We build cleaning appliances that large household brands sell under their own names, on contracts renegotiated every year. Those brands now ask for a window cleaning robot. Their customers live in flats whose windows open only partly or hang over a drop, and they can't safely reach the outside of the glass.

The user sets the robot on the pane with one hand, presses a button and leaves it. It must hold itself on upright glass from one side only, walk over the whole pane and wipe it with washable cloths that come off by hand. It must turn back at a frame and at a bare glass edge. If the mains fails it must stay on the glass and wait to be fetched. When told to stop, it stays where it is. The remote control must reach it from either side of the pane.

Each brand wants its own name and trim on the face without changes inside. Bought parts should be of common sizes, so that supply can move between makers from one contract to the next.

The adapter, its lead and the safety rope are already chosen.

| Target or limit | Value |
|---|---|
| Yearly volume | 100,000 |
| Length × width on the glass | at most 330 × 165 mm |
| Height off the glass | at most 125 mm |
| Mass without adapter | at most 1.35 kg |
| Cleaning rate | 1 m² in 4 minutes or less |
| Force pressing it to the glass | at least 3 times its weight, also without mains |
| Holding time without mains | 20 minutes |
| Supply | 24 V, 80 W; right-angle 5.5 × 2.1 mm plug with M8 × 0.75 lock nut |
| Safety rope | 4 mm, fall load 500 N |
| Pull by the hand that lifts it off | 150 N |
| Tug on the lead | 50 N |
| Thumb on the button | 40 N |
| Surroundings | 0 to 40 °C, damp air, wet glass |

---

**Holding on while half of it moves**

The robot may touch only one side of the glass, so a magnet pair through the pane is out. That leaves vacuum. The next question is what moves over the glass.

A crawler with two belts and a cloth dragged behind is the obvious layout. But a dragged cloth rubs only as fast as the machine travels, some 30 mm/s, and the belts have to grip the same wet glass. Two round pads do both jobs. One stands still and grips while its drive swings the body round it; the other spins and wipes; then they change roles. At 70 rpm and a mean radius of 59 mm a pad rubs at 0.43 m/s.

How large should the pads be? The limits would allow 160 mm. I take 145 mm, 150 mm apart, which leaves 5 mm between the cloths as drawn and makes the robot 295 mm long. Stretched over its ring, a cloth measures 2 × (69.9 + 4) = 148 mm, so about 2 mm are left. The vacuum falls away under the rim of the cloth, so I count a 110 mm circle for each pad: 2 × 0.0095 m² × 2,800 Pa = 53 N. The robot should weigh 1.095 kg, or 10.7 N.

Wiping torque follows from the grip. With 26.6 N a pad, 59 mm and a friction of 0.57 it is 0.9 N m, and the running seal adds about 0.05. Pads of 160 mm would need (160/145)³ × 0.9 = 1.2 N m, more than the drive below can give all day.

The hard case is walking. The spinning pad hardly resists sliding, so the still pad must carry the weight alone. It needs a friction of 10.7/26.6 = 0.40. With the body level, the weight also turns it with 10.7 N × 75 mm = 0.8 N m. I spin the free pad in the sense whose 0.9 N m reaction opposes this, so little is left for the still pad. With the body upright nothing opposes that reaction, and the still pad needs about √(0.40² + 0.57²) = 0.70. At rest both pads grip and pin the body at two points, and 0.20 is enough.

**Turning a pad**

A 395-size brushed motor gives 18 mN m at 8,200 rpm. A worm straight on its shaft, 1:40, would give 0.018 × 40 × 0.58 = 0.42 N m at 205 rpm: too weak and too fast. A spur stage of 17 to 50 teeth ahead of the worm makes it 117.6:1. The pad then turns at 70 rpm with 0.018 × 117.6 × 0.96 × 0.58 = 1.18 N m. I rate it at 1.15 N m, against 0.95 needed.

The worm wheel is acetal, 43 mm across, and its teeth carry 1.15/0.020 = 58 N. The same force pushes the steel worm along its axis. Shoulders in the base take it through two 684 ball bearings, and two walls under the worm tie the saddles together.

The wheel's hub runs in a 6802 and a 6803 bearing, 15 mm apart. I could put the upper one in the inner cover, but then two mouldings would set the mesh. Both sit in one tower of the base, and the cover stays a lid.

Below the hub a ribbed ABS wheel plugs in with a 10 mm hexagon and one screw. At the 1.9 N m peak the hexagon sees about 16 × 1,900/(π × 10³) = 10 MPa in torsion. The cloth sits on a ring that snaps over a bead on this wheel. Six pointed keys find their way between 72 pointed splines before the six catches bend, so the user can push it on at any angle.

**Air in through the cloths, out through the knob**

One fan between the pads serves both. Air comes through the cloths, between the spokes of the wheels and into a chamber in the base. A rubber lip on a greased track closes each running gap, and foam closes the joint between chamber and cover.

The impeller is 73 mm across and sits straight on a 545-size motor at 20,000 rpm. Its blade tips run at 74 m/s, and with the blades swept back I expect 0.48 × 1.2 × 74² = 3.15 kPa before losses; I count on 2.8. I expect 3.4 l/s with the leakage, which is 9.5 W of air. At a little over half efficiency that takes 18 W, and disc friction about 3 W more. The motor gives 22 W.

That motor is 50 mm long. Standing upright it sticks out of the body, and the user needs something to hold, so the knob goes over it. A hood sends about two thirds of the air up along the motor and out by slots under the knob's rim. The rest cools the boards, the battery and the drive motors, whose cans lie bare beside slots in the floor. This air is damp, so both boards are to be varnished.

**Power, leads and senses**

The two bridges together are limited to 1.89 A. The fan takes 1.36 A through its converter and the logic 0.03 A: 3.28 A, or 79 W. A four-cell pack of 0.5 Ah feeds only fan and logic when the mains fails. The controller then turns the fan down to 2.05 kPa.

A pressure sensor on a tube from the chamber feels a bare edge, and motor current and a gyroscope feel a frame. The gyroscope's chip also holds an accelerometer, which feels how far the body leans from level. One infrared receiver looks out through the tinted lamp panel, the other through the floor, beside the pads. The inner leads have keyed plugs and run mostly above the inner cover; none crosses a turning joint. Inlet, fan and board link have two contacts a pole.

**Making it, closing it, opening it**

At 100,000 a year the housings and gears are injection moulded, which asks for even walls, mostly 2 mm, and draft. Covers, base and pad wheels are ABS; the fan plate, which holds the motor, is glass-filled nylon; the impeller is PC-ABS. The worms are turned and their journals ground, the motor brackets stamped, the gasket and foils die cut. The label, the lamp panel and the plated knob rim are separate pieces, so a brand can change them alone.

Everything builds up from the base: lip seals, hubs with bearings, then worm and motor laid in together in mesh. The cover, fan, hood, battery and boards follow. The shell carries knob and jack and closes with six screws from below. Four of these lie behind the wheels, so for repair the pads and wheels come off first.

**What holds and what I still have to prove**

- Size: 295 × 145 × 110 mm, or 298 × 148 × 110 mm with the cloths stretched, of at most 330 × 165 × 125 mm. Met.
- Mass: 1.1 kg by estimate, inside 1.35 kg. To be weighed.
- Pressing force: 53 N is 5 times the weight. Without mains, 0.019 m² × 2,050 Pa = 39 N is 3.6 times, and stays above 3 only up to 1.3 kg. Met on paper; the vacuum is to be tested, since the fan motor has hardly any power to spare.
- Walking on wet glass: to be tested. The friction at the still pad, 0.40 with the body level and 0.70 with it upright, is the weakest point of this layout. Upright it would slip, as I count only 0.57 for the same cloth. So the user sets it on level, and the controller, which has the accelerometer for this, lets it walk only within 45° of that, where turning takes (0.9 − 0.8 × cos 45°)/(26.6 × 0.059) = 0.21 and √(0.40² + 0.21²) = 0.45 is enough.
- Staying put on stop: to be tested on wet glass, at a friction of 0.20, or 0.27 without mains.
- Whole pane: missed in the corners, where a round pad leaves (1 − π/4) × 72.5² mm², or 11 cm², unwiped. No round pad gets there: can the buyer accept this?
- Cleaning rate: a 30° swing moves the centre 39 mm. At 1.3 s a swing and 0.2 m of fresh width, 1 m² takes 167 s. To be tested, together with the side steps near level, which have 73 s left.
- Holding time: missed. 88% of 7.4 Wh at 19.5 W is 20 minutes, but only from a new, full pack. If age and cold each take a fifth, 0.8 × 0.8 × 20 = 13 minutes are left. The pack must have 0.5/(0.8 × 0.8) = 0.8 Ah, to be proved at 0 °C. That adds some 35 g and, at the same 28 × 18 mm, makes it 90 mm long, where the end wall, the clamp's bosses and the fan's housing leave about 70 mm. So the bay has to be worked out anew, together with the clamp and the inner cover. The pack charges only while the robot is off; the charger then holds its end-of-charge signal, and without that signal the controller refuses to set off.
- Supply: 79 W of 80 W, with the drives at their current limit and the fan at its rated load. Not shown yet, as one watt doesn't cover the tolerances of shunts and converter. The controller keeps the pads still until the fan is up to speed: the fan may draw more as it starts, but its converter stops it at 1.36 × 17/10.5 = 2.2 A, which is 54 W with the logic. Should the fan draw that much while both pads turn, it comes to (1.89 + 2.2 + 0.03) × 24 = 99 W. So the bridges' shared limit must be set lower, and fall further as the fan's current rises. The jack takes the given plug and nut.
- Rope: it passes a 4.5 mm bore at either end of the base and leaves through the end, clear of the pad. 500 N is to be tested.
- Pull of 150 N: 38 N on each of four neck screws, 25 N on each of six case screws if they share it evenly, but up to 75 N on each of the two beside the neck. These two, the shell round the neck and the catches of the cloth rings are to be tested.
- Tug of 50 N: the jack clamps a 3 mm seat, but the web between its hole and the button's is only 2.5 to 4.5 mm wide. I estimate 34 MPa there, high for ABS, the more so if a weld line forms between the holes. The web must become wider or thicker, and then be tested.
- Thumb of 40 N: a post under the board backs the switch. The switch and the thin roof that this post stands on are to be tested.
- Setting it on with one hand, edges, frames, remote, taking the cloths off by hand, washing them, damp and 0 to 40 °C: to be tested.
- Brand trim: met. Common bought parts: met for bearings, plugs and screws; the motors are of common sizes but need a flat and a clip groove on the shaft; missed for the pressure sensor and the battery pack, which still need a second maker.

**Open points**

The model that follows doesn't have this yet:
- The larger pack and its bay: holds up release.
- The stronger web beside the jack and the lower limit of the bridges: hold it up too.
- The varnish on both boards.

design.py (build123d, millimetres) builds the pieces and their assembly, and ends with product, the parts list, where each made piece names the folder of its shop programs. Its other words: bodies: what moves as one, the first standing still; joins: how the copies of a body hold; joints: a tree, each at 0 in the pose drawn; holds_by: the pair that keeps a setting, or hand, or load; stops: copies that meet at the end of a range; couples: gears, screws, belts and cables; cables: drawn only; order: each copy with the way it comes from, and how far; show: about six seconds of the product at work; stands: false if it is held, hung or bolted down; mounted: what a wall, door or bench holds; yearly: how many are made in a year; spec: the ratings, loads, sizes and flows of such a product; drives: what moves each axis; tools: tool points with their payload. Part 1 of 3:

FILE: design.py
"""Twin-pad window cleaning robot.

Sizes are in the robot's own frame: X along the body toward the lamps, Y across it, Z away from the glass.
"""
import functools
import math

from build123d import *


# Axes
PAD_X, PAD_D = 75, 145
END_X = PAD_X + PAD_D / 2
DRAFT, SHUT_OFF = 0.6, 3.5  # degrees on walls, and where steel shuts on steel

# Body: two round lobes joined by hollow arcs
LOBE_X, BODY_R, WAIST = 73, 70, 6.5
WAIST_R = (LOBE_X**2 + (BODY_R - WAIST) ** 2 - BODY_R**2) / (2 * WAIST)
WALL, RIB = 2, 1.2
BASE_Z, SEAM_Z = 16, 33
FLOOR_Z = BASE_Z + WALL
BASE_FOOT_R, BASE_RIM_R, BASE_EDGE_R = 69.2, 69.7, 2.5
TONGUE_R, TONGUE_T, TONGUE_H, TONGUE_PLAY = 68.5, 1.05, 1.6, 0.15

# Shell: (lobe radius, height, fall at ARCH_X) of skirt, ledge, upper wall, shoulder, ridge and dish
ARCH_X = 120
BANDS = [(BODY_R, SEAM_Z, 0), (67.3, 45.4, 0), (64.7, 47.4, 0), (60.5, 57.6, 4.3), (49, 66.6, 4), (46.2, 66.6, 4), (37.5, 59, 4), (33, 48, 0)]
BAND_BLENDS = {1: 0.6, 3: 1.2, 4: 2, 5: 2}
DOME_Z, DOME_R, SWELL_R, COLLAR_Z = 67, 650, 42, 67.7
NOTCH_X, NOTCH_W, NOTCH_Z, ROPE_X, ROPE_D = 135, 11, 44, 134.5, 4.5
ROPE_WAY_Z = 23  # the rope comes out of the base's end, clear of the pad
PANEL_TIP_X, PANEL_ROOT_X, PANEL_HOLLOW_X, PANEL_W, PANEL_T, PANEL_SINK = 111, 56, 62.5, 66, 1, 0.7
LAMP_X, LAMP_PITCH, LAMP_D = 93, 11, 3
LAMPS = [(LAMP_X, k * LAMP_PITCH) for k in (-1, 0, 1)]
SOUND_D, SOUND_PITCH = 1.6, 4
SOUND_HOLES = [(x, (k - (n - 1) / 2) * SOUND_PITCH) for x, n in ((117, 4), (113.4, 3)) for k in range(n)]
LABEL_X, LABEL_L, LABEL_W, LABEL_R, LABEL_T, LABEL_SINK = -62.5, 16, 46, 2, 0.3, 0.6
TRAY_X, TRAY_L, TRAY_W, TRAY_SINK = -91.5, 37, 20, 0.7  # the flat round the button and the jack
BUTTON_X, BUTTON_D, BUTTON_TOP, BUTTON_TRAVEL = -82.5, 10.6, 65, 0.3
BEZEL_D, BEZEL_TOP = 16.4, 63.4
BUTTON_SIDE_PLAY, BUTTON_END_PLAY = 0.6, 0.9  # the button rides on the switch and stays clear of the bezel
BEZEL_SEAT_Z, BEZEL_FLANGE_D, FLANGE_T = 57.8, 20, 1.2
BUTTON_Z = BEZEL_SEAT_Z - FLANGE_T - BUTTON_END_PLAY
JACK_X, JACK_D, JACK_PITCH, JACK_NUT_H, PLUG_TURN = -100, 8, 0.75, 1.6, 40  # barrel jack 5.5 x 2.1, M8 x 0.75
JACK_SEAT, JACK_PAD_D = 3, 22  # thick wall against a tug on the lead
BEZEL_COLLAR_D, BEZEL_COLLAR_SLOPE = 22.5, 15  # half a collar round the bezel's flange stiffens the web beside the jack
PLUG_ARM_Z, PLUG_ARM_L, LOCK_Z = 23, 31, 1.9
GUIDE_Z, GUIDE_L, GUIDE_W = 57.4, 29, 5  # light guide under the lamps

# Knob: an oval bowl on a round neck, a plated rim and a cap
NECK_R, NECK_Z, FLARE_Z = 31.8, 66, 83
KNOB_STRAIGHT, BOWL_R, BOWL_Z, RIM_Z = 44, 36.3, 96.5, 100.4
RIM_FOOT_R, RIM_TOP_R, RIM_TOP_Z, CAP_Z, KNOB_TOP = 36, 31.2, 106.8, 105.6, 110
THROAT_R, NECK_SCREW_R, NECK_BOSS_Z, CAP_SCREW_X, CAP_SEAT_Z = 24.5, 27.3, 75.4, 44, 96
NECK_SCREW_TURN = math.radians(50)  # the knob fits only along the body, either way round
NECK_SCREWS = [(sx * NECK_SCREW_R * math.cos(NECK_SCREW_TURN), sy * NECK_SCREW_R * math.sin(NECK_SCREW_TURN)) for sx in (1, -1) for sy in (1, -1)]
VENT_W, VENTS = 2.2, [(7.5, 36, 52), (12, 34.5, 50), (16.5, 32.5, 47), (21, 30, 43)]  # exhaust slots: y, from x, to x

# Thread-forming screws 2.9 and their bosses
BOSS_D, PILOT_D, PILOT_BITE, CLEAR_D, WELL_D = 6, 2.3, 4, 3.2, 6.4
CASE_SEAT_Z = 40
CASE_SCREWS = [(x, sy * y) for x, y in ((118, 29.5), (0, 48), (-118, 29.5)) for sy in (1, -1)]
COVER_SCREWS = [(sx * x, y) for sx in (1, -1) for x, y in ((51.5, 24), (51.5, -24), (113, 40), (113, 9))]
PEG_X, PEG_D = 35.6, 2.5  # in line with each worm

# Pad drive, x from the pad's axis outward: spur stage 17:50, worm 1:40
AXIS_Z = 35  # worm and motor lie in the joint between base and inner cover
SPUR_MODULE, PINION_TEETH, SPUR_TEETH, SPUR_BACKLASH = 0.6, 17, 50, 0.1
WORM_MODULE, WHEEL_TEETH, WORM_PITCH_D, WORM_BACKLASH = 1, 40, 9, 0.1
FLANK_SLOPE = math.tan(math.radians(20))
WORM_LEAD, WORM_D, WORM_ROOT_D = math.pi * WORM_MODULE, WORM_PITCH_D + 2 * WORM_MODULE, WORM_PITCH_D - 2.5 * WORM_MODULE
WORM_TIP = WORM_LEAD / 2 + WORM_BACKLASH - 2.5 * WORM_MODULE * FLANK_SLOPE
WHEEL_PITCH_R, WHEEL_FACE, TIP_PLAY = WORM_MODULE * WHEEL_TEETH / 2, 8, WORM_MODULE / 4
WHEEL_OUTSIDE_R = WHEEL_PITCH_R + 1.5 * WORM_MODULE
WORM_Y = WHEEL_PITCH_R + WORM_PITCH_D / 2
MOTOR_Y = WORM_Y + SPUR_MODULE * (PINION_TEETH + SPUR_TEETH) / 2
WORM_HALF, WORM_NECK_D, WORM_SHOULDER_D = 8, 6.2, 5.5
WORM_END_D, KNURL_PRESS = 3.6, 0.1  # the gear's seat is knurled to 3.85, which the bearing's bore of 4 passes
SMALL_BEARING, LOW_BEARING, TOP_BEARING = (4, 9, 4), (15, 24, 5), (17, 26, 5)  # 684, 6802 and 6803: bore, outside, width
INNER_BEARING_X, OUTER_BEARING_X, SHOULDER_T, WORM_END_PLAY = -17, 14, 1.3, 0.3
COVER_PLAY = 0.4  # along the worm: only the base's shoulders set it
SPUR_HUB_X, SPUR_X, SPUR_W, PINION_X, PINION_W, SHAFT_END_X = 20.5, 24.2, 5, 23.4, 5.6, 30.2
MOTOR_D, MOTOR_L, MOTOR_X, MOTOR_PILOT_D, MOTOR_HOLES = 27.7, 47, 19.5, 10, 16  # 395 can, two M2.5 holes
CRADLE_R = MOTOR_D / 2 + 0.1
SHAFT_D, SHAFT_FLAT, PRESS, FAN_PRESS = 3.175, 1.2, 0.05, 0.03  # 1/8 inch shafts with a flat
CLIP_GROOVE_D, CLIP_D, CLIP_T, CLIP_PLAY = 2.3, 6, 0.6, 0.2  # DIN 6799
BRACKET_T, BRACKET_W, MOTOR_SCREW_HOLE = 1.2, 27.4, 2.7
POCKET_WALL, POCKET_R, POCKET_BACK_X, POCKET_END_X = 1.8, WHEEL_OUTSIDE_R + 0.8, -14.3, 31.3
POCKET_NEAR_Y, POCKET_SIDE_Y = 8, MOTOR_Y + CRADLE_R + 0.2
CROSS_X = OUTER_BEARING_X + SMALL_BEARING[2] + SHOULDER_T
SADDLE_T, ROOF_Z, WEB_T = 4, 40, 2.4
TIE_PITCH, TIE_BLEND, TIE_TOP = 8, 2, AXIS_Z - WORM_D / 2
# Beyond BAY_Y the motor's can lies bare, and the cooling air passes it on its way to the slots in the floor
BAY_Y, BAY_SLOTS, BAY_SLOT_PITCH, BAY_SLOT_AT, BAY_SLOT_L = MOTOR_Y - 5, 7, 4.4, (1.5, 54.5), 14
# Both hub bearings are rubber-sealed and sit in one tower of the base: the lower takes the vacuum, the upper a pull on the pad
LOW_BEARING_Z, TOP_BEARING_Z, SEAT_PLAY, END_PLAY = 12.5, 27.5, 0.025, 0.25
HUB_PRESS = 0.03  # at the start of each seat on the hub; its draft brings it to 0.12
LIP_R, LIP_Z, TOWER_TOP, TOWER_RIBS = 10.7, LOW_BEARING_Z + LOW_BEARING[2], TOP_BEARING_Z + TOP_BEARING[2], 6
HEX_AF, HEX_BLEND, HEX_TOP, HUB_END_Z = 10, 0.8, 20.5, LOW_BEARING_Z + 0.6  # hub and hexagon stop short, so that the wheel's screw clamps the bearing
WHEEL_SCREW_Z, WHEEL_SCREW_L = LOW_BEARING_Z - WALL, 19

# Wheel, cleaning ring and cloth
CLOTH_T, CLOTH_H, HEM_R = 4, 13, 57
CLOTH_STRETCH = 1.02  # the cloth is sewn smaller than its ring, and drawn unstretched
RING_R = (PAD_D / 2 - CLOTH_T) * CLOTH_STRETCH
RING_OPEN_R, RING_WALL_R, RING_TOP, RING_RIBS = 48, 53.6, 15.2, 24
DECK_Z, DECK_T, WHEEL_R, SPOKES, TRACK_R, TRACK_Z = CLOTH_T + WALL, 1.8, 50.8, 12, 38.5, 11.5
WHEEL_DISC_R = 30  # a disc under the spokes carries the torque, and the air passes between it and the track
# The catches hook over a bead that runs all round the wheel, and bend by 1.3% to pass it
BEAD_R, BEAD_FOOT_Z, BEAD_Z, HOLD_ANGLE = 53.4, 12.3, 13.9, 55
HOLD_SLOPE = 1 / math.tan(math.radians(HOLD_ANGLE))
CATCHES, CATCH_W, BARB_W, CATCH_GRIP, CATCH_PRELOAD = 6, 9, 7.5, 0.6, 0.04
CATCH_R, CATCH_Z = BEAD_R - CATCH_GRIP, BEAD_Z + CATCH_GRIP * HOLD_SLOPE - CATCH_PRELOAD
# Pointed keys meet pointed splines before the catches bend, so the ring turns itself into place from any angle
SPLINES, SPLINE_W, SPLINE_R, KEY_W, KEY_R, KEY_TOP, POINT_ANGLE = 72, 2.3, 52.5, 1.9, 51.1, 12, 30
FOIL_R, FOIL_T = 58, 0.3
SEAL_R, SEAL_W, SEAL_H, SEAL_LIP_R, SEAL_PRESS = 39.5, 2.5, 2.5, 46, 0.4

# Vacuum chamber and fan
DUCT_L, DUCT_W, DUCT_CORNER, DUCT_TOP, GASKET_W, GASKET_T = 94, 38, 6, 33.6, 4, 2
COVER_TOP = AXIS_Z + WALL
FAN_WELL_R, PLATE_Z, LUG_R = 39, 50, 46.5
FAN_SCREWS = [(sx * LUG_R * math.cos(math.radians(60)), sy * LUG_R * math.sin(math.radians(60))) for sx in (1, -1) for sy in (1, -1)]
IMPELLER_R, EYE_R, BLADES, BLADE_H, DISC_T, SHROUD_Z, BLADE_SINK = 36.5, 12, 9, 6, 1.6, 37.8, 0.4
BLADE_Z = SHROUD_Z + DISC_T - BLADE_SINK
BALANCE_W, BALANCE_H = 1.6, 0.8
IMPELLER_H = BLADE_H + DISC_T + BALANCE_H
COLLAR_H, COLLAR_GAP, GROOVE_Z = 2.5, 0.4, 34.6  # the impeller's collar runs in a groove round the inlet
VANES, VANE_H, MOTOR_SEAT_R = 11, 4, 33.5
FAN_MOTOR_D, FAN_MOTOR_L, FAN_PILOT_D, FAN_HOLES = 35.8, 50, 13, 25  # 545 can, two M3 holes
FAN_MOTOR_Z = PLATE_Z + WALL
HOOD_T, CHIMNEY_R, CHIMNEY_H, OUTLET_W, OUTLET_H, OUTLET_TURN = 1.6, 22.2, 47, 12, 15, 30
WINDOW_W, WINDOW_X, WINDOW_TOP = 16, (19.5, 30), 10
NIPPLE_AT, NIPPLE_TOP = (43, -6), 42

# Boards and battery
BOARD_Z, BOARD_T = 45, 1.6
BOARD_TOP = BOARD_Z + BOARD_T
MAIN_OUTLINE = [(45, -50), (96, -50), (109, -39), (109, -22), (124, -14), (124, 4), (95.8, 4), (95.8, 27), (45, 27), (45, -2.5), (48.5, -2.5), (48.5, -9.5), (45, -9.5)]
POWER_OUTLINE = [(-44.5, -43), (-44.5, 30), (-92, 30), (-92, -43)]
MAIN_POSTS, POWER_POSTS = [(50, 2.5), (62, -44.5), (103, -24)], [(-50, 14.5), (-59, -25), (-88, -22)]
SOCKET_PITCH, SOCKET_H, SOCKET_TAIL, PLUG_TOP = 2.5, 7, 3.4, 9.8  # JST XH
# ways, x, y, turn; link, inlet and fan have two contacts for each pole
MAIN_SOCKETS = {"link": (10, 50, -32, 90), "lower motor": (2, 50, 12.5, 90), "upper motor": (2, 50, 21.5, 90), "receiver": (3, 62, -33, 0)}
POWER_SOCKETS = {"link": (10, -50, -24, 90), "fan": (5, -50, 2, 90), "battery": (3, -67.5, -5.5, 0), "inlet": (4, -70.5, -18.5, 90)}
SENSOR_AT, SENSOR_PORT_X, SENSOR_PORT_Z = (67, -8), 12.5, 6
MOTION_AT = (80, 12)
FRONT_EYE, BACK_EYE, EYE_D = (82, -16), (14, -48), 6  # infrared receivers
SWITCH_H, SWITCH_BODY_H = 7, 3.5
BATTERY_AT, BATTERY, PAD_L, PAD_T, PAD_SQUEEZE = (-72, -44), (56, 28, 18), 40, 3, 1
CLAMP_Z, CLAMP_SPAN, CLAMP_W = FLOOR_Z + BATTERY[2] + PAD_T - PAD_SQUEEZE, 66, 12
CLAMP_SCREWS = [(BATTERY_AT[0] + s * CLAMP_SPAN / 2, BATTERY_AT[1]) for s in (1, -1)]

ON_END = (Align.CENTER, Align.CENTER, Align.MIN)


def lean(height, draft=DRAFT):
    return abs(height) * math.tan(math.radians(draft))


def polar(r, degrees):
    return r * math.cos(math.radians(degrees)), r * math.sin(math.radians(degrees))


def post(d, root, tip, draft=DRAFT):
    """A round post or core pin along Z, d across at its tip and wider at its root."""
    return Solid.make_cone(d / 2 + lean(tip - root, draft), d / 2, abs(tip - root), Plane((0, 0, root), z_dir=(0, 0, tip - root)))


def pin(d, z0, z1):
    return Solid.make_cylinder(d / 2, z1 - z0, Plane.XY.offset(z0))


def pilot(mouth, floor, d=PILOT_D):
    """The cored hole for a thread-forming screw, d across where the thread bites."""
    return post(d + 2 * lean(PILOT_BITE) - 2 * lean(floor - mouth), mouth, floor)


def lead_in(d, z, way=1, size=0.4):
    """A cone that breaks the mouth of a bore."""
    return Solid.make_cone(d / 2 + size, d / 2 - size, 2 * size, Plane((0, 0, z), z_dir=(0, 0, way)))


def turned(*points):
    """The solid that a profile of (r, z) sweeps round Z."""
    with BuildPart() as part:
        with BuildSketch(Plane.XZ):
            Polygon(*points, align=None)
        revolve(axis=Axis.Z)
    return part.part


def drafted(sketch, root, tip, draft=DRAFT):
    """The sketch at the height root, drawn out to tip and narrowing on the way."""
    with BuildPart() as part:
        extrude(sketch.moved(Pos(0, 0, root)), abs(tip - root), dir=(0, 0, tip - root), taper=draft)
    return part.part


def rib(a, b, root, tip, t=RIB, draft=DRAFT):
    """A straight drafted rib from a to b, t thick at its tip."""
    a, b = Vector(a), Vector(b)
    with BuildSketch() as plan:
        with Locations((a + b) / 2):
            Rectangle((b - a).length, t + 2 * lean(tip - root, draft), rotation=math.degrees(math.atan2(b.Y - a.Y, b.X - a.X)))
    return drafted(plan.sketch, root, tip, draft)


def both_ends(shape):
    """A feature of the upper drive, drawn about its pad's axis, at both ends of the body."""
    upper = shape.moved(Pos(PAD_X, 0, 0))
    return [upper, upper.mirror(Plane.YZ)]


# ---------------------------------------------------------------- body outline and skin

def body_arcs(r):
    """Centre, radius and angles of the four arcs of the outline whose lobes have the radius r."""
    y = BODY_R - WAIST + WAIST_R
    a, hollow = math.atan2(y, LOBE_X), BODY_R + WAIST_R - r
    return [(LOBE_X, 0, r, a - math.pi, math.pi - a), (0, y, hollow, -a, a - math.pi), (-LOBE_X, 0, r, a, 2 * math.pi - a), (0, -y, hollow, math.pi - a, a)]


def waisted(r, z):
    return Wire([Edge.make_three_point_arc(*[(x + radius * math.cos(t), y + radius * math.sin(t), z) for t in (t0, (t0 + t1) / 2, t1)]) for x, y, radius, t0, t1 in body_arcs(r)])


def waisted_block(r0, z0, r1, z1):
    return Solid.make_loft([waisted(r0, z0), waisted(r1, z1)], True)


def arched(r, z, fall, steps=12):
    """The same outline, highest at the waist and falling toward both ends."""
    edges = []
    for x, y, radius, t0, t1 in body_arcs(r):
        turns = [t0 + (t1 - t0) * k / steps for k in range(steps + 1)]
        points = [Vector(u := x + radius * math.cos(t), y + radius * math.sin(t), z - fall * (u / ARCH_X) ** 2) for t in turns]
        ways = [Vector(-math.sin(t), math.cos(t), 2 * fall * p.X * math.sin(t) / ARCH_X**2) * (radius * (t1 - t0) / steps) for t, p in ((t0, points[0]), (t1, points[-1]))]
        edges.append(Edge.make_spline(points, ways, parameters=list(range(steps + 1)), scale=False))
    return Wire(edges)


def inner_bands(depth):
    """The shell's bands, depth under its skin."""
    normals = [Vector(a[1] - b[1], b[0] - a[0]).normalized() for a, b in zip(BANDS, BANDS[1:])]
    shifts = [(m + n) * (depth / (1 + m.dot(n))) for m, n in zip(normals[:1] + normals, normals + normals[-1:])]
    return [(r + s.X, z + s.Y, fall) for (r, z, fall), s in zip(BANDS, shifts)]


def dome_z(r):
    return DOME_Z - DOME_R + math.sqrt(DOME_R**2 - r**2)


def on_dome(x, sink):
    """The plane that touches the dome on the centre line at x, lowered by sink."""
    return Plane((x, 0, dome_z(x)), x_dir=(DOME_R + dome_z(x) - DOME_Z, 0, -x), z_dir=(x, 0, DOME_R + dome_z(x) - DOME_Z)).offset(-sink)


LABEL_PLANE, TRAY_PLANE = on_dome(LABEL_X, LABEL_SINK), on_dome(TRAY_X, TRAY_SINK)
JACK_PLACE = TRAY_PLANE.location * Pos(JACK_X - TRAY_X, 0, 0)
PLUG_PLACE = JACK_PLACE * Rot(0, 0, 180 + PLUG_TURN)


def dome(depth):
    """The crowned top face, which swells toward the neck."""
    with BuildPart() as part:
        with BuildSketch(Plane.XZ):
            with BuildLine():
                crown = ThreePointArc(*[(r, dome_z(r) - depth) for r in (NOTCH_X, PAD_X, SWELL_R)])
                swell = TangentArc(crown @ 1, (NECK_R + 0.5, COLLAR_Z - depth), tangent=crown % 1)
                Polyline(swell @ 1, (0, COLLAR_Z - depth), (0, CASE_SEAT_Z), (NOTCH_X, CASE_SEAT_Z), crown @ 0)
            make_face()
        revolve(axis=Axis.Z)
    return part.part


@functools.cache
def skin(depth=0.0):
    """The shell as a solid, depth under its outer face, with the rope notches and the neck's seat."""
    rings = [arched(*band) for band in inner_bands(depth)]
    hull = Solid.make_loft(rings, True)
    for k, radius in BAND_BLENDS.items() if not depth else ():
        hull = hull.fillet(radius, [e for e in hull.edges() if any((e @ 0.5 - q @ 0.5).length < 0.05 for q in rings[k].edges())])
    ridge_r = (BANDS[4][0] + BANDS[5][0]) / 2
    with BuildSketch() as notch:
        with Locations((NOTCH_X - PAD_X + NOTCH_W, 0)):
            SlotCenterToCenter(2 * NOTCH_W, NOTCH_W + 1.6 + 2 * depth)
    with BuildPart() as part:
        add(dome(depth))
        extrude(Face(waisted(ridge_r, SEAM_Z)), DOME_Z, dir=(0, 0, 1), mode=Mode.INTERSECT)
        add(hull)
        add(both_ends(drafted(notch.sketch, DOME_Z - depth, NOTCH_Z - depth, 2)), mode=Mode.SUBTRACT)
        add(post(2 * (NECK_R + 0.15 + depth), KNOB_TOP, NECK_Z - depth), mode=Mode.SUBTRACT)
    return part.part


def panel_outline(gap=0.0):
    half = PANEL_W / 2
    with BuildSketch() as plan:
        with BuildLine():
            tip = ThreePointArc((PANEL_TIP_X - half, -half), (PANEL_TIP_X, 0), (PANEL_TIP_X - half, half))
            root = ThreePointArc((PANEL_ROOT_X, half), (PANEL_HOLLOW_X, 0), (PANEL_ROOT_X, -half))
            Line(tip @ 1, root @ 0)
            Line(root @ 1, tip @ 0)
        make_face()
        fillet(plan.vertices().group_by(Axis.X)[0], 1)
        if gap:
            offset(amount=gap)
    return plan.sketch


def panel_layer(top, gap=0.0):
    """The lamp panel's shape from the floor of its recess up by top."""
    with BuildPart() as part:
        add(dome(PANEL_SINK - top))
        add(dome(PANEL_SINK), mode=Mode.SUBTRACT)
        extrude(panel_outline(gap), KNOB_TOP, dir=(0, 0, 1), mode=Mode.INTERSECT)
    return part.part


# ---------------------------------------------------------------- covers

def case_boss(x, y):
    out = (Vector(x, y) - Vector(math.copysign(LOBE_X, x) if x else 0, 0)).normalized()
    with BuildPart() as part:
        add([post(BOSS_D - 0.2, DOME_Z, CASE_SEAT_Z + WALL), rib((0, 0), out * 12, DOME_Z, BANDS[2][1] + 1, 0.9)])
        add(pilot(CASE_SEAT_Z + WALL, CASE_SEAT_Z + (15.8 if x else 19.5)), mode=Mode.SUBTRACT)
    return part.part.moved(Pos(x, y))


def make_top_shell():
    with BuildPart() as room:
        add(skin(WALL))
        # Bosses for the case screws, each tied to the side wall
        add([case_boss(x, y) for x, y in CASE_SCREWS], mode=Mode.SUBTRACT)
        # Flat seats for the bezel, the jack and the light guide
        add(post(JACK_PAD_D, 0, -JACK_SEAT, 40).moved(JACK_PLACE * Rot(0, 0, 90)), mode=Mode.SUBTRACT)
        collar_foot = Plane(Pos(0, 0, BEZEL_SEAT_Z - FLANGE_T) * Rot(0, -BEZEL_COLLAR_SLOPE, 0))
        collar = post(BEZEL_COLLAR_D, DOME_Z, BOARD_Z).split(collar_foot).split(Plane.ZY)
        add(collar.moved(Pos(BUTTON_X, 0)), mode=Mode.SUBTRACT)
        add(post(BEZEL_FLANGE_D + 0.6, BOARD_Z, BEZEL_SEAT_Z, 1).moved(Pos(BUTTON_X, 0)))
        add([post(BEZEL_FLANGE_D + 1.6, DOME_Z, BEZEL_SEAT_Z, 1).moved(Pos(BUTTON_X, 0)),
             rib((LAMP_X, -GUIDE_L / 2), (LAMP_X, GUIDE_L / 2), BEZEL_TOP, GUIDE_Z, GUIDE_W)], mode=Mode.SUBTRACT)
    with BuildPart() as part:
        add(skin())
        add(room.part, mode=Mode.SUBTRACT)
        # Rebate for the base's tongue
        add(waisted_block(TONGUE_R + TONGUE_PLAY + 0.1, SEAM_Z - 1, TONGUE_R + TONGUE_PLAY, SEAM_Z + TONGUE_H + 0.2), mode=Mode.SUBTRACT)
        # Recesses for the lamp panel, the label, and the button and jack
        add(panel_layer(3, 0.2), mode=Mode.SUBTRACT)
        with BuildSketch(LABEL_PLANE):
            RectangleRounded(LABEL_L + 0.4, LABEL_W + 0.4, LABEL_R + 0.2)
        with BuildSketch(TRAY_PLANE) as tray:
            Rectangle(TRAY_L, TRAY_W)
            fillet(tray.vertices().group_by(Axis.X)[0], 3)
            fillet(tray.vertices().group_by(Axis.X)[-1], TRAY_W / 2 - 0.5)
        extrude(amount=1.2, taper=-10, mode=Mode.SUBTRACT)
        # Holes, all along the pull
        jack_hole = ((JACK_PLACE * Pos(0, 0, -JACK_SEAT / 2)).position.X, 0)
        holes = [(2 * THROAT_R, [(0, 0)]), (CLEAR_D, NECK_SCREWS), (SOUND_D, SOUND_HOLES), (LAMP_D + 0.2, LAMPS), (EYE_D + 2, [FRONT_EYE]),
                 (JACK_D + 0.5, [jack_hole]), (ROPE_D, [(ROPE_X, 0), (-ROPE_X, 0)])]
        with BuildSketch(Plane.XY.offset(CASE_SEAT_Z)):
            for d, places in holes:
                with Locations(*places):
                    Circle(d / 2)
        extrude(amount=SEAM_Z, mode=Mode.SUBTRACT)
        add(lead_in(2 * THROAT_R, NECK_Z - WALL), mode=Mode.SUBTRACT)
        add(post(BEZEL_D + 0.2, DOME_Z, BEZEL_SEAT_Z - 1).moved(Pos(BUTTON_X, 0)), mode=Mode.SUBTRACT)
    return part.part


def make_lamp_panel():
    with BuildPart() as part:
        add(panel_layer(PANEL_T))
        with Locations(*LAMPS):
            add(pin(LAMP_D + 0.2, BOARD_Z, DOME_Z), mode=Mode.SUBTRACT)
    return part.part


def make_light_guide():
    """Three clear rods on a bar, from the lamps on the board up through the panel."""
    with BuildPart() as part:
        with BuildSketch():
            RectangleRounded(GUIDE_W, GUIDE_L, 1)
        extrude(amount=-DISC_T)
        with GridLocations(0, LAMP_PITCH, 1, len(LAMPS)):
            add(post(LAMP_D - 0.06, 0, dome_z(LAMP_X) + 0.2 - GUIDE_Z))
            add(post(LAMP_D - 0.2, -DISC_T, BOARD_TOP + 2 - GUIDE_Z))
    return part.part


def make_label():
    with BuildPart() as part:
        with BuildSketch():
            RectangleRounded(LABEL_L, LABEL_W, LABEL_R)
        extrude(amount=LABEL_T)
    return part.part


def make_button_bezel():
    top, bore = BEZEL_TOP - BEZEL_SEAT_Z, BUTTON_D / 2 + BUTTON_SIDE_PLAY
    with BuildPart() as part:
        add(turned((bore + 0.1, -FLANGE_T), (BEZEL_FLANGE_D / 2, -FLANGE_T), (BEZEL_FLANGE_D / 2, 0), (BEZEL_D / 2, 0), (BEZEL_D / 2 - 0.08, top), (bore, top)))
        fillet(part.edges().group_by(Axis.Z)[-1].sort_by(SortBy.RADIUS)[-1], 1.6)
    return part.part


def make_button():
    """A hollow cap with a flange behind the bezel, and a stem that grips the switch's plunger."""
    r, top, foot = BUTTON_D / 2, BUTTON_TOP - BUTTON_Z, BOARD_TOP + SWITCH_H - 2.2 - BUTTON_Z
    with BuildPart() as part:
        add(turned((r - 1.1, -FLANGE_T), (r + 1.9, -FLANGE_T), (r + 1.9, 0), (r, 0), (r - 0.11, top), (0, top), (0, top - 1.5), (r - 1.25, top - 1.5)))
        fillet(part.edges().filter_by(GeomType.CIRCLE).group_by(Axis.Z)[-1], 1.5)
        add(post(5.4, top - 1, foot))
        add(pin(3.5 - PRESS, foot, foot + 2.2), mode=Mode.SUBTRACT)
        add(post(2.6, foot, top - 1.5), mode=Mode.SUBTRACT)
    return part.part


# ---------------------------------------------------------------- knob

def oval(profile):
    """The solid that a profile in the plane XZ sweeps round the knob's oval."""
    section = profile.moved(Pos(KNOB_STRAIGHT / 2, 0, 0) * Rot(0, 0, -90))
    with BuildPart() as part:
        revolve(section, Axis((KNOB_STRAIGHT / 2, 0, 0), (0, 0, 1)), 180)
        extrude(section, KNOB_STRAIGHT, dir=(-1, 0, 0))
        add(part.part.rotate(Axis.Z, 180))
    return part.part


def bowl(depth):
    """Neck and bowl as a solid, depth under their outer face."""
    rows = [(FLARE_Z - 3, 2, NECK_R - 2), (FLARE_Z, 8 - 2 * depth, NECK_R - 1), (BOWL_Z, KNOB_STRAIGHT - 1.7 * depth, BOWL_R - 0.1), (BOWL_Z + 1.5, KNOB_STRAIGHT, BOWL_R - 0.07), (RIM_Z + depth / 2, KNOB_STRAIGHT, BOWL_R)]
    with BuildPart() as part:
        for z, straight, r in rows:
            with BuildSketch(Plane.XY.offset(z)):
                SlotCenterToCenter(straight, 2 * (r - depth))
        loft(ruled=True)
        add(post(2 * (NECK_R - depth), BOWL_Z - 3, NECK_Z + depth, 1))
    return part.part


def cap_wells(grow=0.0):
    return [post(WELL_D + 2 * grow, FLARE_Z, CAP_SEAT_Z + grow).moved(Pos(s * CAP_SCREW_X, 0)) for s in (1, -1)]


def make_knob_bowl():
    with BuildPart() as room:
        add(bowl(WALL))
        add(cap_wells(WALL), mode=Mode.SUBTRACT)
        for x, y in NECK_SCREWS:
            add(post(BOSS_D - 0.2, NECK_Z, NECK_BOSS_Z).moved(Pos(x, y)), mode=Mode.SUBTRACT)
            add(rib((x, y), (x * 1.2, y * 1.2), NECK_Z, NECK_BOSS_Z, BOSS_D - 1.4), mode=Mode.SUBTRACT)
    with BuildPart() as part:
        add(bowl(0))
        add(room.part, mode=Mode.SUBTRACT)
        add(cap_wells(), mode=Mode.SUBTRACT)
        with BuildSketch(Plane.XY.offset(NECK_Z - 1)):
            Circle(THROAT_R - 0.2)
        extrude(amount=WALL + 2, mode=Mode.SUBTRACT)
        with Locations(*NECK_SCREWS):
            add(pilot(NECK_Z, NECK_BOSS_Z - RIB), mode=Mode.SUBTRACT)
        with BuildSketch(Plane.XY.offset(NECK_Z)):
            with GridLocations(2 * CAP_SCREW_X, 0, 2, 1):
                Circle(CLEAR_D / 2)
            for y, x0, x1 in VENTS:
                with GridLocations(x0 + x1, 2 * y, 2, 2):
                    SlotOverall(x1 - x0, VENT_W)
        extrude(amount=RIM_Z - NECK_Z, mode=Mode.SUBTRACT)
    return part.part


def make_knob_rim():
    spigot, cap = BOWL_R - WALL - 0.15, RIM_TOP_R - 0.6
    with BuildSketch(Plane.XZ) as profile:
        with BuildLine():
            face = RadiusArc((RIM_FOOT_R - 0.05, RIM_Z + 0.6), (RIM_TOP_R, RIM_TOP_Z), -14)
            Polyline(face @ 1, (cap, RIM_TOP_Z), (cap, CAP_Z), (cap - 2.6, CAP_Z), (cap - 2.6, CAP_Z - 1.5), (cap + 0.4, CAP_Z - 1.5), (spigot - 1.2, RIM_Z + 0.8),
                     (spigot - 1.15, RIM_Z - 1.2), (spigot - 0.2, RIM_Z - 1.2), (spigot, RIM_Z), (RIM_FOOT_R, RIM_Z), face @ 0)
        make_face()
    with BuildPart() as part:
        add(oval(profile.sketch))
    return part.part


def make_knob_cap():
    r, seat = RIM_TOP_R - 0.75, CAP_SEAT_Z + WALL
    with BuildSketch(Plane.XZ) as profile:
        Polygon((0, KNOB_TOP - WALL), (r - WALL - 0.1, KNOB_TOP - WALL), (r - WALL, CAP_Z), (r, CAP_Z), (r - 0.15, KNOB_TOP), (0, KNOB_TOP), align=None)
        fillet(profile.vertices().group_by(Axis.Y)[-1].sort_by(Axis.X)[-1], 2.8)
        fillet(profile.vertices().filter_by_position(Axis.Y, KNOB_TOP - WALL - 0.1, KNOB_TOP - WALL + 0.1).sort_by(Axis.X)[-1], 0.8)
    with BuildPart() as part:
        add(oval(profile.sketch))
        with GridLocations(2 * CAP_SCREW_X, 0, 2, 1):
            add(post(BOSS_D - 0.2, KNOB_TOP - 1, seat))
            add(pilot(seat, KNOB_TOP - 1.6), mode=Mode.SUBTRACT)
    return part.part


# ---------------------------------------------------------------- base and inner cover

def duct_outline(grow=0.0):
    with BuildSketch() as plan:
        RectangleRounded(DUCT_L + 2 * grow, DUCT_W + 2 * grow, DUCT_CORNER + grow)
    return plan.sketch


def pocket_outline():
    """The outside of a gear pocket."""
    t = POCKET_WALL + lean(AXIS_Z - BASE_Z)
    with BuildSketch() as plan:
        Circle(POCKET_R + t)
        Polygon((POCKET_BACK_X - t, POCKET_NEAR_Y - t), (POCKET_END_X + t, POCKET_NEAR_Y - t), (POCKET_END_X + t, MOTOR_Y + 7 + t), (PINION_X, POCKET_SIDE_Y + t),
                (POCKET_BACK_X - t, POCKET_SIDE_Y + t), align=None)
    return plan.sketch


def along_x(d, y, x0, x1):
    return Solid.make_cylinder(d / 2, x1 - x0, Plane((x0, y, AXIS_Z), z_dir=(1, 0, 0)))


def bearing_seats(play=0.0):
    """Seats of the worm's two bearings, whose shoulders touch the outer rings only."""
    _, d, width = SMALL_BEARING
    inner, outer = INNER_BEARING_X - WORM_END_PLAY / 2 - play, OUTER_BEARING_X + width + WORM_END_PLAY / 2 + play
    return [along_x(d, WORM_Y, inner, INNER_BEARING_X + width), along_x(d - 1.6, WORM_Y, inner - SHOULDER_T - 0.7, inner),
            along_x(d, WORM_Y, OUTER_BEARING_X, outer), along_x(d - 1.6, WORM_Y, outer, CROSS_X + 0.7)]


def motor_bay(x0, x1, root, tip):
    """The opening beside a drive motor, from x0 to x1."""
    return rib(((x0 + x1) / 2, BAY_Y), ((x0 + x1) / 2, BODY_R), root, tip, x1 - x0)


def tower_bore():
    """The seats of both hub bearings, with a shoulder behind each."""
    low, top, shoulder = LOW_BEARING[1] / 2 + SEAT_PLAY, TOP_BEARING[1] / 2 + SEAT_PLAY, TOP_BEARING_Z - END_PLAY
    return turned((0, LOW_BEARING_Z), (low + 0.4, LOW_BEARING_Z), (low, LOW_BEARING_Z + 0.6), (low, LIP_Z), (LIP_R, LIP_Z), (LIP_R, LIP_Z + WALL), (top - 1.1, LIP_Z + WALL),
                  (top - 1, shoulder), (top, shoulder), (top, TOWER_TOP - 0.6), (top + 0.4, TOWER_TOP), (0, TOWER_TOP))


def gear_pocket():
    """Walls, saddles and bearing tower of one drive in the base"""
    front, side = CROSS_X - POCKET_WALL, BAY_Y - POCKET_WALL
    with BuildSketch() as worm_room:
        Circle(POCKET_R)
        Polygon((POCKET_BACK_X, POCKET_NEAR_Y), (front, POCKET_NEAR_Y), (front, side), (POCKET_BACK_X, side), align=None)
    with BuildSketch() as spur_room:
        Polygon((CROSS_X, 2 * POCKET_NEAR_Y), (SPUR_X - 1, POCKET_NEAR_Y), (POCKET_END_X, POCKET_NEAR_Y), (POCKET_END_X, MOTOR_Y + 8), (PINION_X - 0.6, POCKET_SIDE_Y),
                (CROSS_X, POCKET_SIDE_Y), align=None)
    with BuildPart() as part:
        add(drafted(pocket_outline(), FLOOR_Z - 1, AXIS_Z))
        add([drafted(room.sketch, AXIS_Z, FLOOR_Z) for room in (worm_room, spur_room)], mode=Mode.SUBTRACT)
        add(motor_bay(POCKET_BACK_X + 0.2, front - 0.2, AXIS_Z, FLOOR_Z - 1), mode=Mode.SUBTRACT)
        for x in (POCKET_BACK_X - SADDLE_T / 2 - 0.05, CROSS_X - SADDLE_T / 2 - 0.05):
            add(rib((x, WORM_Y - 6.5), (x, WORM_Y + 6.5), FLOOR_Z - 1, AXIS_Z, SADDLE_T - 0.1))
        # Two walls under the worm tie the saddles to each other and to the tower's ribs, against the worm's thrust
        for y in (WORM_Y - TIE_PITCH / 2, WORM_Y + TIE_PITCH / 2):
            add(rib((POCKET_BACK_X - SADDLE_T / 2, y), (CROSS_X - SADDLE_T / 2, y), FLOOR_Z - 1, TIE_TOP, POCKET_WALL))
        fillet(part.edges().filter_by_position(Axis.Z, TIE_TOP - 0.01, TIE_TOP + 0.01).sort_by(SortBy.LENGTH)[:4], TIE_BLEND)
        add(bearing_seats(), mode=Mode.SUBTRACT)
        add(along_x(2 * CRADLE_R, MOTOR_Y, MOTOR_X - MOTOR_L, MOTOR_X + 1), mode=Mode.SUBTRACT)
        # A rib in front of the motor bracket holds it against the cross wall
        x = MOTOR_X + BRACKET_T + 0.2 + RIB / 2
        add(rib((x, MOTOR_Y - 10), (x, MOTOR_Y + 10), FLOOR_Z - 1, FLOOR_Z + 4.5))
        # Bearing tower, ribbed to the pocket's wall
        add([post(TOP_BEARING[1] + 3.2, FLOOR_Z - 1, TOWER_TOP), post(LOW_BEARING[1] + 2 * WALL, FLOOR_Z - 1, LOW_BEARING_Z)])
        with PolarLocations(0, TOWER_RIBS):
            add(rib((LIP_R, 0), (POCKET_R + 0.5, 0), FLOOR_Z - 1, TOP_BEARING_Z))
        # Peg that sets the inner cover
        add(rib((POCKET_END_X + 1, WORM_Y), (PEG_X, WORM_Y), FLOOR_Z - 1, AXIS_Z))
        add([shape.moved(Pos(PEG_X, WORM_Y)) for shape in (post(3.2, FLOOR_Z - 1, AXIS_Z), post(PEG_D - 0.3, AXIS_Z, COVER_TOP, 4))])
    return part.part


def make_base():
    inner_r, well_top = TONGUE_R - TONGUE_T, CASE_SEAT_Z + WALL
    with BuildPart() as part:
        add(waisted_block(BASE_FOOT_R, BASE_Z, BASE_RIM_R, SEAM_Z))
        fillet(part.edges().group_by(Axis.Z)[0], BASE_EDGE_R)
        add(waisted_block(TONGUE_R, SEAM_Z, TONGUE_R - 0.05, SEAM_Z + TONGUE_H))
        add(waisted_block(inner_r - 0.35, FLOOR_Z, inner_r, SEAM_Z + TONGUE_H + 1), mode=Mode.SUBTRACT)
        # Vacuum chamber between the two pads
        add(drafted(duct_outline(POCKET_WALL + 0.15), FLOOR_Z - 1, DUCT_TOP))
        add(drafted(duct_outline(), DUCT_TOP, FLOOR_Z), mode=Mode.SUBTRACT)
        add(both_ends(gear_pocket()))
        # Bosses, screw wells and the ribbed rope anchors
        with Locations(*COVER_SCREWS):
            add(post(BOSS_D, FLOOR_Z - 1, AXIS_Z))
        with Locations(*CLAMP_SCREWS):
            add(post(BOSS_D, FLOOR_Z - 1, CLAMP_Z))
        with Locations(*CASE_SCREWS):
            add(post(WELL_D + 3, FLOOR_Z - 1, well_top))
        for s in (1, -1):
            add(post(ROPE_D + 3, FLOOR_Z - 1, NOTCH_Z - WALL - 0.2).moved(Pos(s * ROPE_X, 0)))
            add(rib((s * ROPE_X, 0), (s * (LOBE_X + inner_r + 0.7), 0), FLOOR_Z - 1, ROPE_WAY_Z + WALL, ROPE_D + 3.4))
            add(rib((s * (ROPE_X - 12), 0), (s * (LOBE_X + inner_r + 0.7), 0), FLOOR_Z - 1, SEAM_Z - 1))
            add(rib((s * ROPE_X, -28.5), (s * ROPE_X, 28.5), FLOOR_Z - 1, SEAM_Z - 5))
            add(rib((0, s * (DUCT_W / 2 + 1)), (0, s * (inner_r - WAIST + 0.7)), FLOOR_Z - 1, FLOOR_Z + 5))
            add([rib((s * (PAD_X + POCKET_END_X + 1), y), (s * x, y), FLOOR_Z - 1, AXIS_Z - 2) for x, y in COVER_SCREWS[2:4]])
        # Ribs that hold the battery on its four sides, and two beside the rear receiver
        for (x, y), (length, width) in ((BATTERY_AT, BATTERY[:2]), (BACK_EYE, (7, 5))):
            for s in (1, -1):
                side, end = y + s * (width / 2 + 0.3 + RIB / 2), x + s * (length / 2 + 0.3 + RIB / 2)
                add(rib((x - length / 5, side), (x + length / 5, side), FLOOR_Z - 1, FLOOR_Z + 4))
                if length > 10:
                    add(rib((end, y - 8), (end, y + 8), FLOOR_Z - 1, FLOOR_Z + 4))
                    add(rib((end, y), (x + s * CLAMP_SPAN / 2, y), FLOOR_Z - 1, FLOOR_Z + 4, BOSS_D - 1.4))  # joins it to the clamp's boss
        # Spigots for the lip seals, bearing seats, and openings for the air
        with GridLocations(2 * PAD_X, 0, 2, 1):
            add(turned((SEAL_R - RIB, BASE_Z + 0.5), (SEAL_R - RIB, BASE_Z - 2), (SEAL_R - 0.3, BASE_Z - 2), (SEAL_R, BASE_Z - 1.6), (SEAL_R, BASE_Z + 0.5)))
            add(tower_bore(), mode=Mode.SUBTRACT)
        with BuildSketch(Plane.XY.offset(BASE_Z)):
            with GridLocations(2 * PAD_X, 0, 2, 1):
                Circle(SEAL_R - RIB - 0.3)
            add(duct_outline(-0.8), mode=Mode.INTERSECT)
            with Locations(BACK_EYE):
                Circle(EYE_D / 2 - 0.8)
            with Locations(*[(s * (PAD_X + BAY_SLOT_AT[0]), BAY_SLOT_AT[1]) for s in (1, -1)]), GridLocations(BAY_SLOT_PITCH, 0, BAY_SLOTS, 1):
                SlotOverall(BAY_SLOT_L, VENT_W, rotation=90)
        extrude(amount=WALL, mode=Mode.SUBTRACT)
        for places, top in ((COVER_SCREWS, AXIS_Z), (CLAMP_SCREWS, CLAMP_Z)):
            with Locations(*places):
                add(pilot(top, FLOOR_Z + 1), mode=Mode.SUBTRACT)
        with Locations(*CASE_SCREWS):
            add([post(WELL_D, BASE_Z, CASE_SEAT_Z), pin(CLEAR_D + 0.2, CASE_SEAT_Z, well_top)], mode=Mode.SUBTRACT)
        with GridLocations(2 * ROPE_X, 0, 2, 1):
            add(post(ROPE_D, BASE_Z, NOTCH_Z), mode=Mode.SUBTRACT)
        add([rib((s * ROPE_X, 0), (s * END_X, 0), BASE_Z, ROPE_WAY_Z, ROPE_D + 0.5) for s in (1, -1)], mode=Mode.SUBTRACT)
    return part.part


def hump(r, y, x0, x1, draft=DRAFT):
    """Half a barrel on the inner cover's joint face, with drafted ends."""
    with BuildPart() as part:
        with BuildSketch(Plane.XZ.offset(-y)):
            Polygon((x0, AXIS_Z), (x1, AXIS_Z), (x1 - lean(r + 1), AXIS_Z + r + 1), (x0 + lean(r + 1, draft), AXIS_Z + r + 1), align=None)
        extrude(amount=r + 1, both=True)
        add(along_x(2 * r, y, x0 - 1, x1 + 1), mode=Mode.INTERSECT)
    return part.part


SPUR_ROOM_R, WORM_ROOM_R, PINION_ROOM_R = SPUR_MODULE * (SPUR_TEETH / 2 + 1) + 0.8, WORM_D / 2 + 0.8, 8


@functools.cache
def cover_hollows():
    """The room for one drive under the inner cover"""
    saddle, back, mouth = CROSS_X - SADDLE_T, POCKET_BACK_X - SADDLE_T - 1.5, MOTOR_Y + CRADLE_R - 2
    with BuildPart() as part:
        add(post(2 * POCKET_R, AXIS_Z - 1, ROOF_Z))
        add(hump(WORM_ROOM_R, WORM_Y, POCKET_BACK_X, saddle))
        add(rib((POCKET_BACK_X, WORM_Y + WORM_ROOM_R), (saddle, WORM_Y + WORM_ROOM_R), AXIS_Z, COVER_TOP + 2, 6))
        add(bearing_seats(COVER_PLAY))
        add(hump(SMALL_BEARING[1] / 2 - 0.7, WORM_Y, INNER_BEARING_X - 3, INNER_BEARING_X, SHUT_OFF))
        add(hump(CRADLE_R, MOTOR_Y, back, PINION_X + 0.2, SHUT_OFF))
        add(rib((back, mouth), (MOTOR_X, mouth), AXIS_Z, AXIS_Z + 4, 3.7, SHUT_OFF))  # the cradle's mouth leans
        add(hump(5.5, WORM_Y, CROSS_X, SPUR_X))
        add(rib((CROSS_X, WORM_Y + 6), (SPUR_X, WORM_Y + 6), AXIS_Z, COVER_TOP + 1, 4))
        add(hump(SPUR_ROOM_R, WORM_Y, SPUR_X - 1, POCKET_END_X))
        add(hump(PINION_ROOM_R, MOTOR_Y, SPUR_X - 1, POCKET_END_X))
    return part.part


def make_inner_cover():
    t, outer_r = POCKET_WALL, FAN_WELL_R + POCKET_WALL
    with BuildPart() as housing:
        add(post(2 * (POCKET_R + t), AXIS_Z, ROOF_Z + t))
        add(hump(WORM_ROOM_R + t, WORM_Y, POCKET_BACK_X - SADDLE_T, SPUR_X - 1))
        add(hump(CRADLE_R + t, MOTOR_Y, POCKET_BACK_X - SADDLE_T, PINION_X + t - 0.2))
        add(hump(SPUR_ROOM_R + t, WORM_Y, SPUR_X - 1 - t, POCKET_END_X + t))
        add(hump(PINION_ROOM_R + t, MOTOR_Y, SPUR_X - 1 - t, POCKET_END_X + t))
    with BuildPart() as part:
        with BuildSketch(Plane.XY.offset(AXIS_Z)):
            Circle(outer_r + 0.5)
            RectangleRounded(2 * (PAD_X + POCKET_BACK_X), 2 * COVER_SCREWS[0][1] + BOSS_D + 0.8, 2)
            add(both_ends(pocket_outline()))
            for x, y in COVER_SCREWS[2:4]:
                with GridLocations(2 * x - 6, 0, 2, 1), Locations((0, y)):
                    SlotCenterToCenter(6, BOSS_D + 1)
            for x, y in FAN_SCREWS:
                with Locations((x * 0.9, y * 0.9)):
                    SlotCenterToCenter(0.2 * LUG_R, BOSS_D + 1, rotation=math.degrees(math.atan2(y, x)))
            with GridLocations(2 * (PAD_X + PEG_X - 1), 0, 2, 1), Locations((0, WORM_Y)):
                SlotCenterToCenter(2.5, BOSS_D + 0.6)
            with Locations(*MAIN_POSTS, *POWER_POSTS):
                Circle(BOSS_D / 2 + 1.5)
            Polygon((42, -20), (58.5, -47), (64, -48), (106, -27), (107, 7), (42, 7), align=None)  # wing under the main board
            Polygon((-55, -20), (-75, -10), (-92, -16), (-92, -24), (-84, -27.4), (-55, -27.4), align=None)  # and under the power board
        extrude(amount=WALL)
        add(both_ends(housing.part))
        # Fan well and its bosses, posts for the boards, nipple for the pressure tube
        add(turned((FAN_WELL_R - 0.15, COVER_TOP), (outer_r + 0.15, COVER_TOP), (outer_r, PLATE_Z), (FAN_WELL_R, PLATE_Z)))
        for x, y in FAN_SCREWS:
            add(post(BOSS_D, COVER_TOP, PLATE_Z).moved(Pos(x, y)))
            add(rib((x, y), (x * 0.85, y * 0.85), COVER_TOP, PLATE_Z - 1))
        with Locations(*MAIN_POSTS, *POWER_POSTS):
            add(post(BOSS_D, COVER_TOP, BOARD_Z))
        add(post(3, ROOF_Z, BOARD_Z).moved(Pos(BUTTON_X, 0)))  # rest under the switch
        with Locations(NIPPLE_AT):
            add(post(3, COVER_TOP, NIPPLE_TOP))
            add(pin(1.1, AXIS_Z, NIPPLE_TOP), mode=Mode.SUBTRACT)
        # Rib that holds the gasket against the vacuum
        gasket_in = POCKET_WALL / 2 - GASKET_W / 2 - 0.1
        with BuildSketch(Plane.XY.offset(AXIS_Z)):
            add(duct_outline(gasket_in))
            add(duct_outline(gasket_in - RIB), mode=Mode.SUBTRACT)
        extrude(amount=-1.3)
        add(both_ends(cover_hollows()), mode=Mode.SUBTRACT)
        add(both_ends(motor_bay(POCKET_BACK_X + 1.5, CROSS_X - SADDLE_T, PLATE_Z + WALL, AXIS_Z - 1)), mode=Mode.SUBTRACT)
        # Inlet, with a groove for the impeller's collar: two narrow gaps lie in the way of air that would flow back
        inside, outside = EYE_R - COLLAR_GAP, EYE_R + RIB + COLLAR_GAP
        add(post(2 * outside + 3, AXIS_Z, GROOVE_Z - 1.5))
        add([pin(2 * (inside - RIB), GROOVE_Z - 1.5, COVER_TOP), turned((inside, GROOVE_Z), (outside, GROOVE_Z), (outside, COVER_TOP), (inside, COVER_TOP))], mode=Mode.SUBTRACT)
        with BuildSketch(Plane.XY.offset(AXIS_Z)):
            with Locations(*COVER_SCREWS):
                Circle(CLEAR_D / 2 + 0.1)
            with Locations((PAD_X + PEG_X, WORM_Y)):
                Circle(PEG_D / 2 + 0.03)
            with Locations((-PAD_X - PEG_X, WORM_Y)):
                SlotOverall(PEG_D + 1.2, PEG_D + 0.06)
        extrude(amount=WALL, mode=Mode.SUBTRACT)
        for places, top in ((FAN_SCREWS, PLATE_Z), (MAIN_POSTS + POWER_POSTS, BOARD_Z)):
            with Locations(*places):
                add(pilot(top, AXIS_Z + 1.3), mode=Mode.SUBTRACT)
    return part.part


def make_chamber_gasket():
    with BuildPart() as part:
        with BuildSketch():
            add(duct_outline((POCKET_WALL + GASKET_W) / 2))
            add(duct_outline((POCKET_WALL - GASKET_W) / 2), mode=Mode.SUBTRACT)
        extrude(amount=GASKET_T)
    return part.part


def make_battery_clamp():
    with BuildPart() as part:
        with BuildSketch():
            RectangleRounded(CLAMP_SPAN + 8, CLAMP_W, 3)
            with GridLocations(CLAMP_SPAN, 0, 2, 1):
                Circle(CLEAR_D / 2 + 0.15, mode=Mode.SUBTRACT)
        extrude(amount=WALL, taper=1)
        with GridLocations(0, CLAMP_W - 3, 1, 2):
            add(rib((-CLAMP_SPAN / 2, 0), (CLAMP_SPAN / 2, 0), WALL, WALL + 2.5))
    return part.part


def make_battery_pad():
    with BuildPart() as part:
        with BuildSketch():
            RectangleRounded(PAD_L, CLAMP_W, 1)
        extrude(amount=PAD_T)
    return part.part

# ---------------------------------------------------------------- pad drive

def gear_outline(module, teeth, backlash, turn=0.0):
    """Involute teeth of 20 degrees; with no turn a tooth points along X."""
    pitch = module * teeth / 2
    base, tip, root = pitch * math.cos(math.radians(20)), pitch + module, pitch - 1.25 * module
    involute = lambda r: math.degrees(math.tan(a := math.acos(min(base / r, 1))) - a)
    half = lambda r: 90 / teeth - math.degrees(backlash / 2 / pitch) + involute(pitch) - involute(r)
    start = max(root, base)
    with BuildLine() as tooth:
        for s in (-1, 1):
            ThreePointArc(*[polar(r, s * half(r)) for r in (start, pitch, tip)])
            if start > root:
                Line(polar(root, s * half(root)), polar(start, s * half(start)))
        Line(polar(tip, -half(tip)), polar(tip, half(tip)))
        Line(polar(root, half(root)), polar(root, 360 / teeth - half(root)))
    return Face(Wire([edge.rotate(Axis.Z, turn + 360 * k / teeth) for k in range(teeth) for edge in tooth.edges()]))


def flatted(d, flat, z0, z1):
    """A shaft with one flat, which lies flat from its axis toward X."""
    with BuildPart() as part:
        with BuildSketch(Plane.XY.offset(z0)):
            Circle(d / 2)
            with Locations((flat, 0)):
                Rectangle(d, d, align=(Align.MIN, Align.CENTER), mode=Mode.SUBTRACT)
        extrude(amount=z1 - z0)
    return part.part


def make_pinion():
    with BuildPart() as part:
        extrude(gear_outline(SPUR_MODULE, PINION_TEETH, SPUR_BACKLASH, 180 / PINION_TEETH), PINION_W, dir=(0, 0, 1))
        add([flatted(SHAFT_D - PRESS, SHAFT_FLAT, 0, PINION_W), lead_in(SHAFT_D, 0)], mode=Mode.SUBTRACT)
    return part.part


def make_spur_gear():
    rim, z0, length = SPUR_MODULE * (SPUR_TEETH / 2 - 1.25) - 1.8, SPUR_X - SPUR_HUB_X, SHAFT_END_X - SPUR_HUB_X
    with BuildPart() as part:
        extrude(gear_outline(SPUR_MODULE, SPUR_TEETH, SPUR_BACKLASH).moved(Pos(0, 0, z0)), SPUR_W, dir=(0, 0, 1))
        add([post(2 * rim, z0, z0 + 1.5, 3), post(2 * rim, z0 + SPUR_W, z0 + SPUR_W - 1.5, 3)], mode=Mode.SUBTRACT)
        add([post(8, z0 + SPUR_W / 2, 0), post(8, z0 + SPUR_W / 2, length)])
        add([pin(WORM_END_D - KNURL_PRESS, 0, length), lead_in(WORM_END_D, 0, size=0.3)], mode=Mode.SUBTRACT)
    return part.part


def worm_profile():
    """(r, z) of the turned shaft: short journal, worm, long journal and the gear's seat."""
    journal, shoulder, neck, r, end = SMALL_BEARING[0] / 2 + 0.003, WORM_SHOULDER_D / 2, WORM_NECK_D / 2, WORM_D / 2, WORM_END_D / 2
    z0, z1, z2, z3 = INNER_BEARING_X, INNER_BEARING_X + SMALL_BEARING[2], OUTER_BEARING_X, CROSS_X
    return [(journal - 0.3, z0), (journal, z0 + 0.3), (journal, z1), (shoulder, z1), (shoulder, z1 + 1), (neck, z1 + 1), (neck, -WORM_HALF), (r - 0.6, -WORM_HALF), (r, 0.6 - WORM_HALF),
            (r, WORM_HALF - 0.6), (r - 0.6, WORM_HALF), (neck, WORM_HALF), (neck, z2 - 1), (shoulder, z2 - 1), (shoulder, z2), (journal, z2), (journal, z3 - 0.5), (end, z3),
            (end, SHAFT_END_X - 0.3), (end - 0.3, SHAFT_END_X)]


def make_worm_shaft():
    """One right-hand start; the groove's middle lies on X at z = 0."""
    root, top = WORM_ROOT_D / 2, WORM_D / 2 + 0.1
    wide = WORM_TIP / 2 + (top - root) * FLANK_SLOPE
    with BuildPart() as groove:
        with BuildLine():
            Helix(WORM_LEAD, WORM_LEAD, WORM_PITCH_D / 2)
        with BuildSketch(Plane.XZ):
            Polygon((root, -WORM_TIP / 2), (top, -wide), (top, wide), (root, WORM_TIP / 2), align=None)
        sweep(is_frenet=True)
    with BuildPart() as part:
        add(turned((0, INNER_BEARING_X), *worm_profile(), (0, SHAFT_END_X)).rotate(Axis.Z, 90))
        for k in range(-3, 3):
            add(groove.part.moved(Pos(0, 0, k * WORM_LEAD)), mode=Mode.SUBTRACT)
    return part.part


def hexagon(across, root, tip):
    with BuildSketch() as plan:
        RegularPolygon(across / 2, 6, major_radius=False)
    return drafted(plan.sketch, root, tip)


def wheel_flank(r, z, side):
    """The angle from a gap's middle that the worm's thread sweeps out at the radius r, z over the worm's axis.

    Each flank follows the worm up to the height where it stands parallel to the wheel's axis, and runs on straight from there.
    """
    rise = WORM_LEAD / (2 * math.pi)
    z, swept = min(z, -side * rise / FLANK_SLOPE), []
    for x in (k * WORM_HALF / 100 for k in range(-100, 101)):
        u = WORM_Y - math.sqrt(r**2 - x**2)
        half = WORM_LEAD / 4 + WORM_BACKLASH / 2 + (WORM_PITCH_D / 2 - math.hypot(u, z)) * FLANK_SLOPE
        swept.append(side * math.asin(x / r) + (half - side * (x + rise * math.atan2(z, u))) / WHEEL_PITCH_R)
    return side * math.degrees(max(swept))


def tooth_gap(sections=12):
    """One gap of the worm wheel, on Y."""
    with BuildPart() as part:
        for z in ((WHEEL_FACE + 0.4) * (k / (sections - 1) - 0.5) for k in range(sections)):
            root = WORM_Y - math.sqrt((WORM_D / 2 + TIP_PLAY) ** 2 - min(z, 0) ** 2)
            with BuildSketch(Plane.XY.offset(AXIS_Z + z)):
                with BuildLine():
                    radii = [root + depth * WORM_MODULE for depth in (0, 1.2, 2.6)]
                    right, left = (ThreePointArc(*[polar(r, 90 - wheel_flank(r, z, side)) for r in radii[::side]]) for side in (1, -1))
                    Line(right @ 1, left @ 0)
                    Line(left @ 1, right @ 0)
                make_face()
        loft()
    return part.part
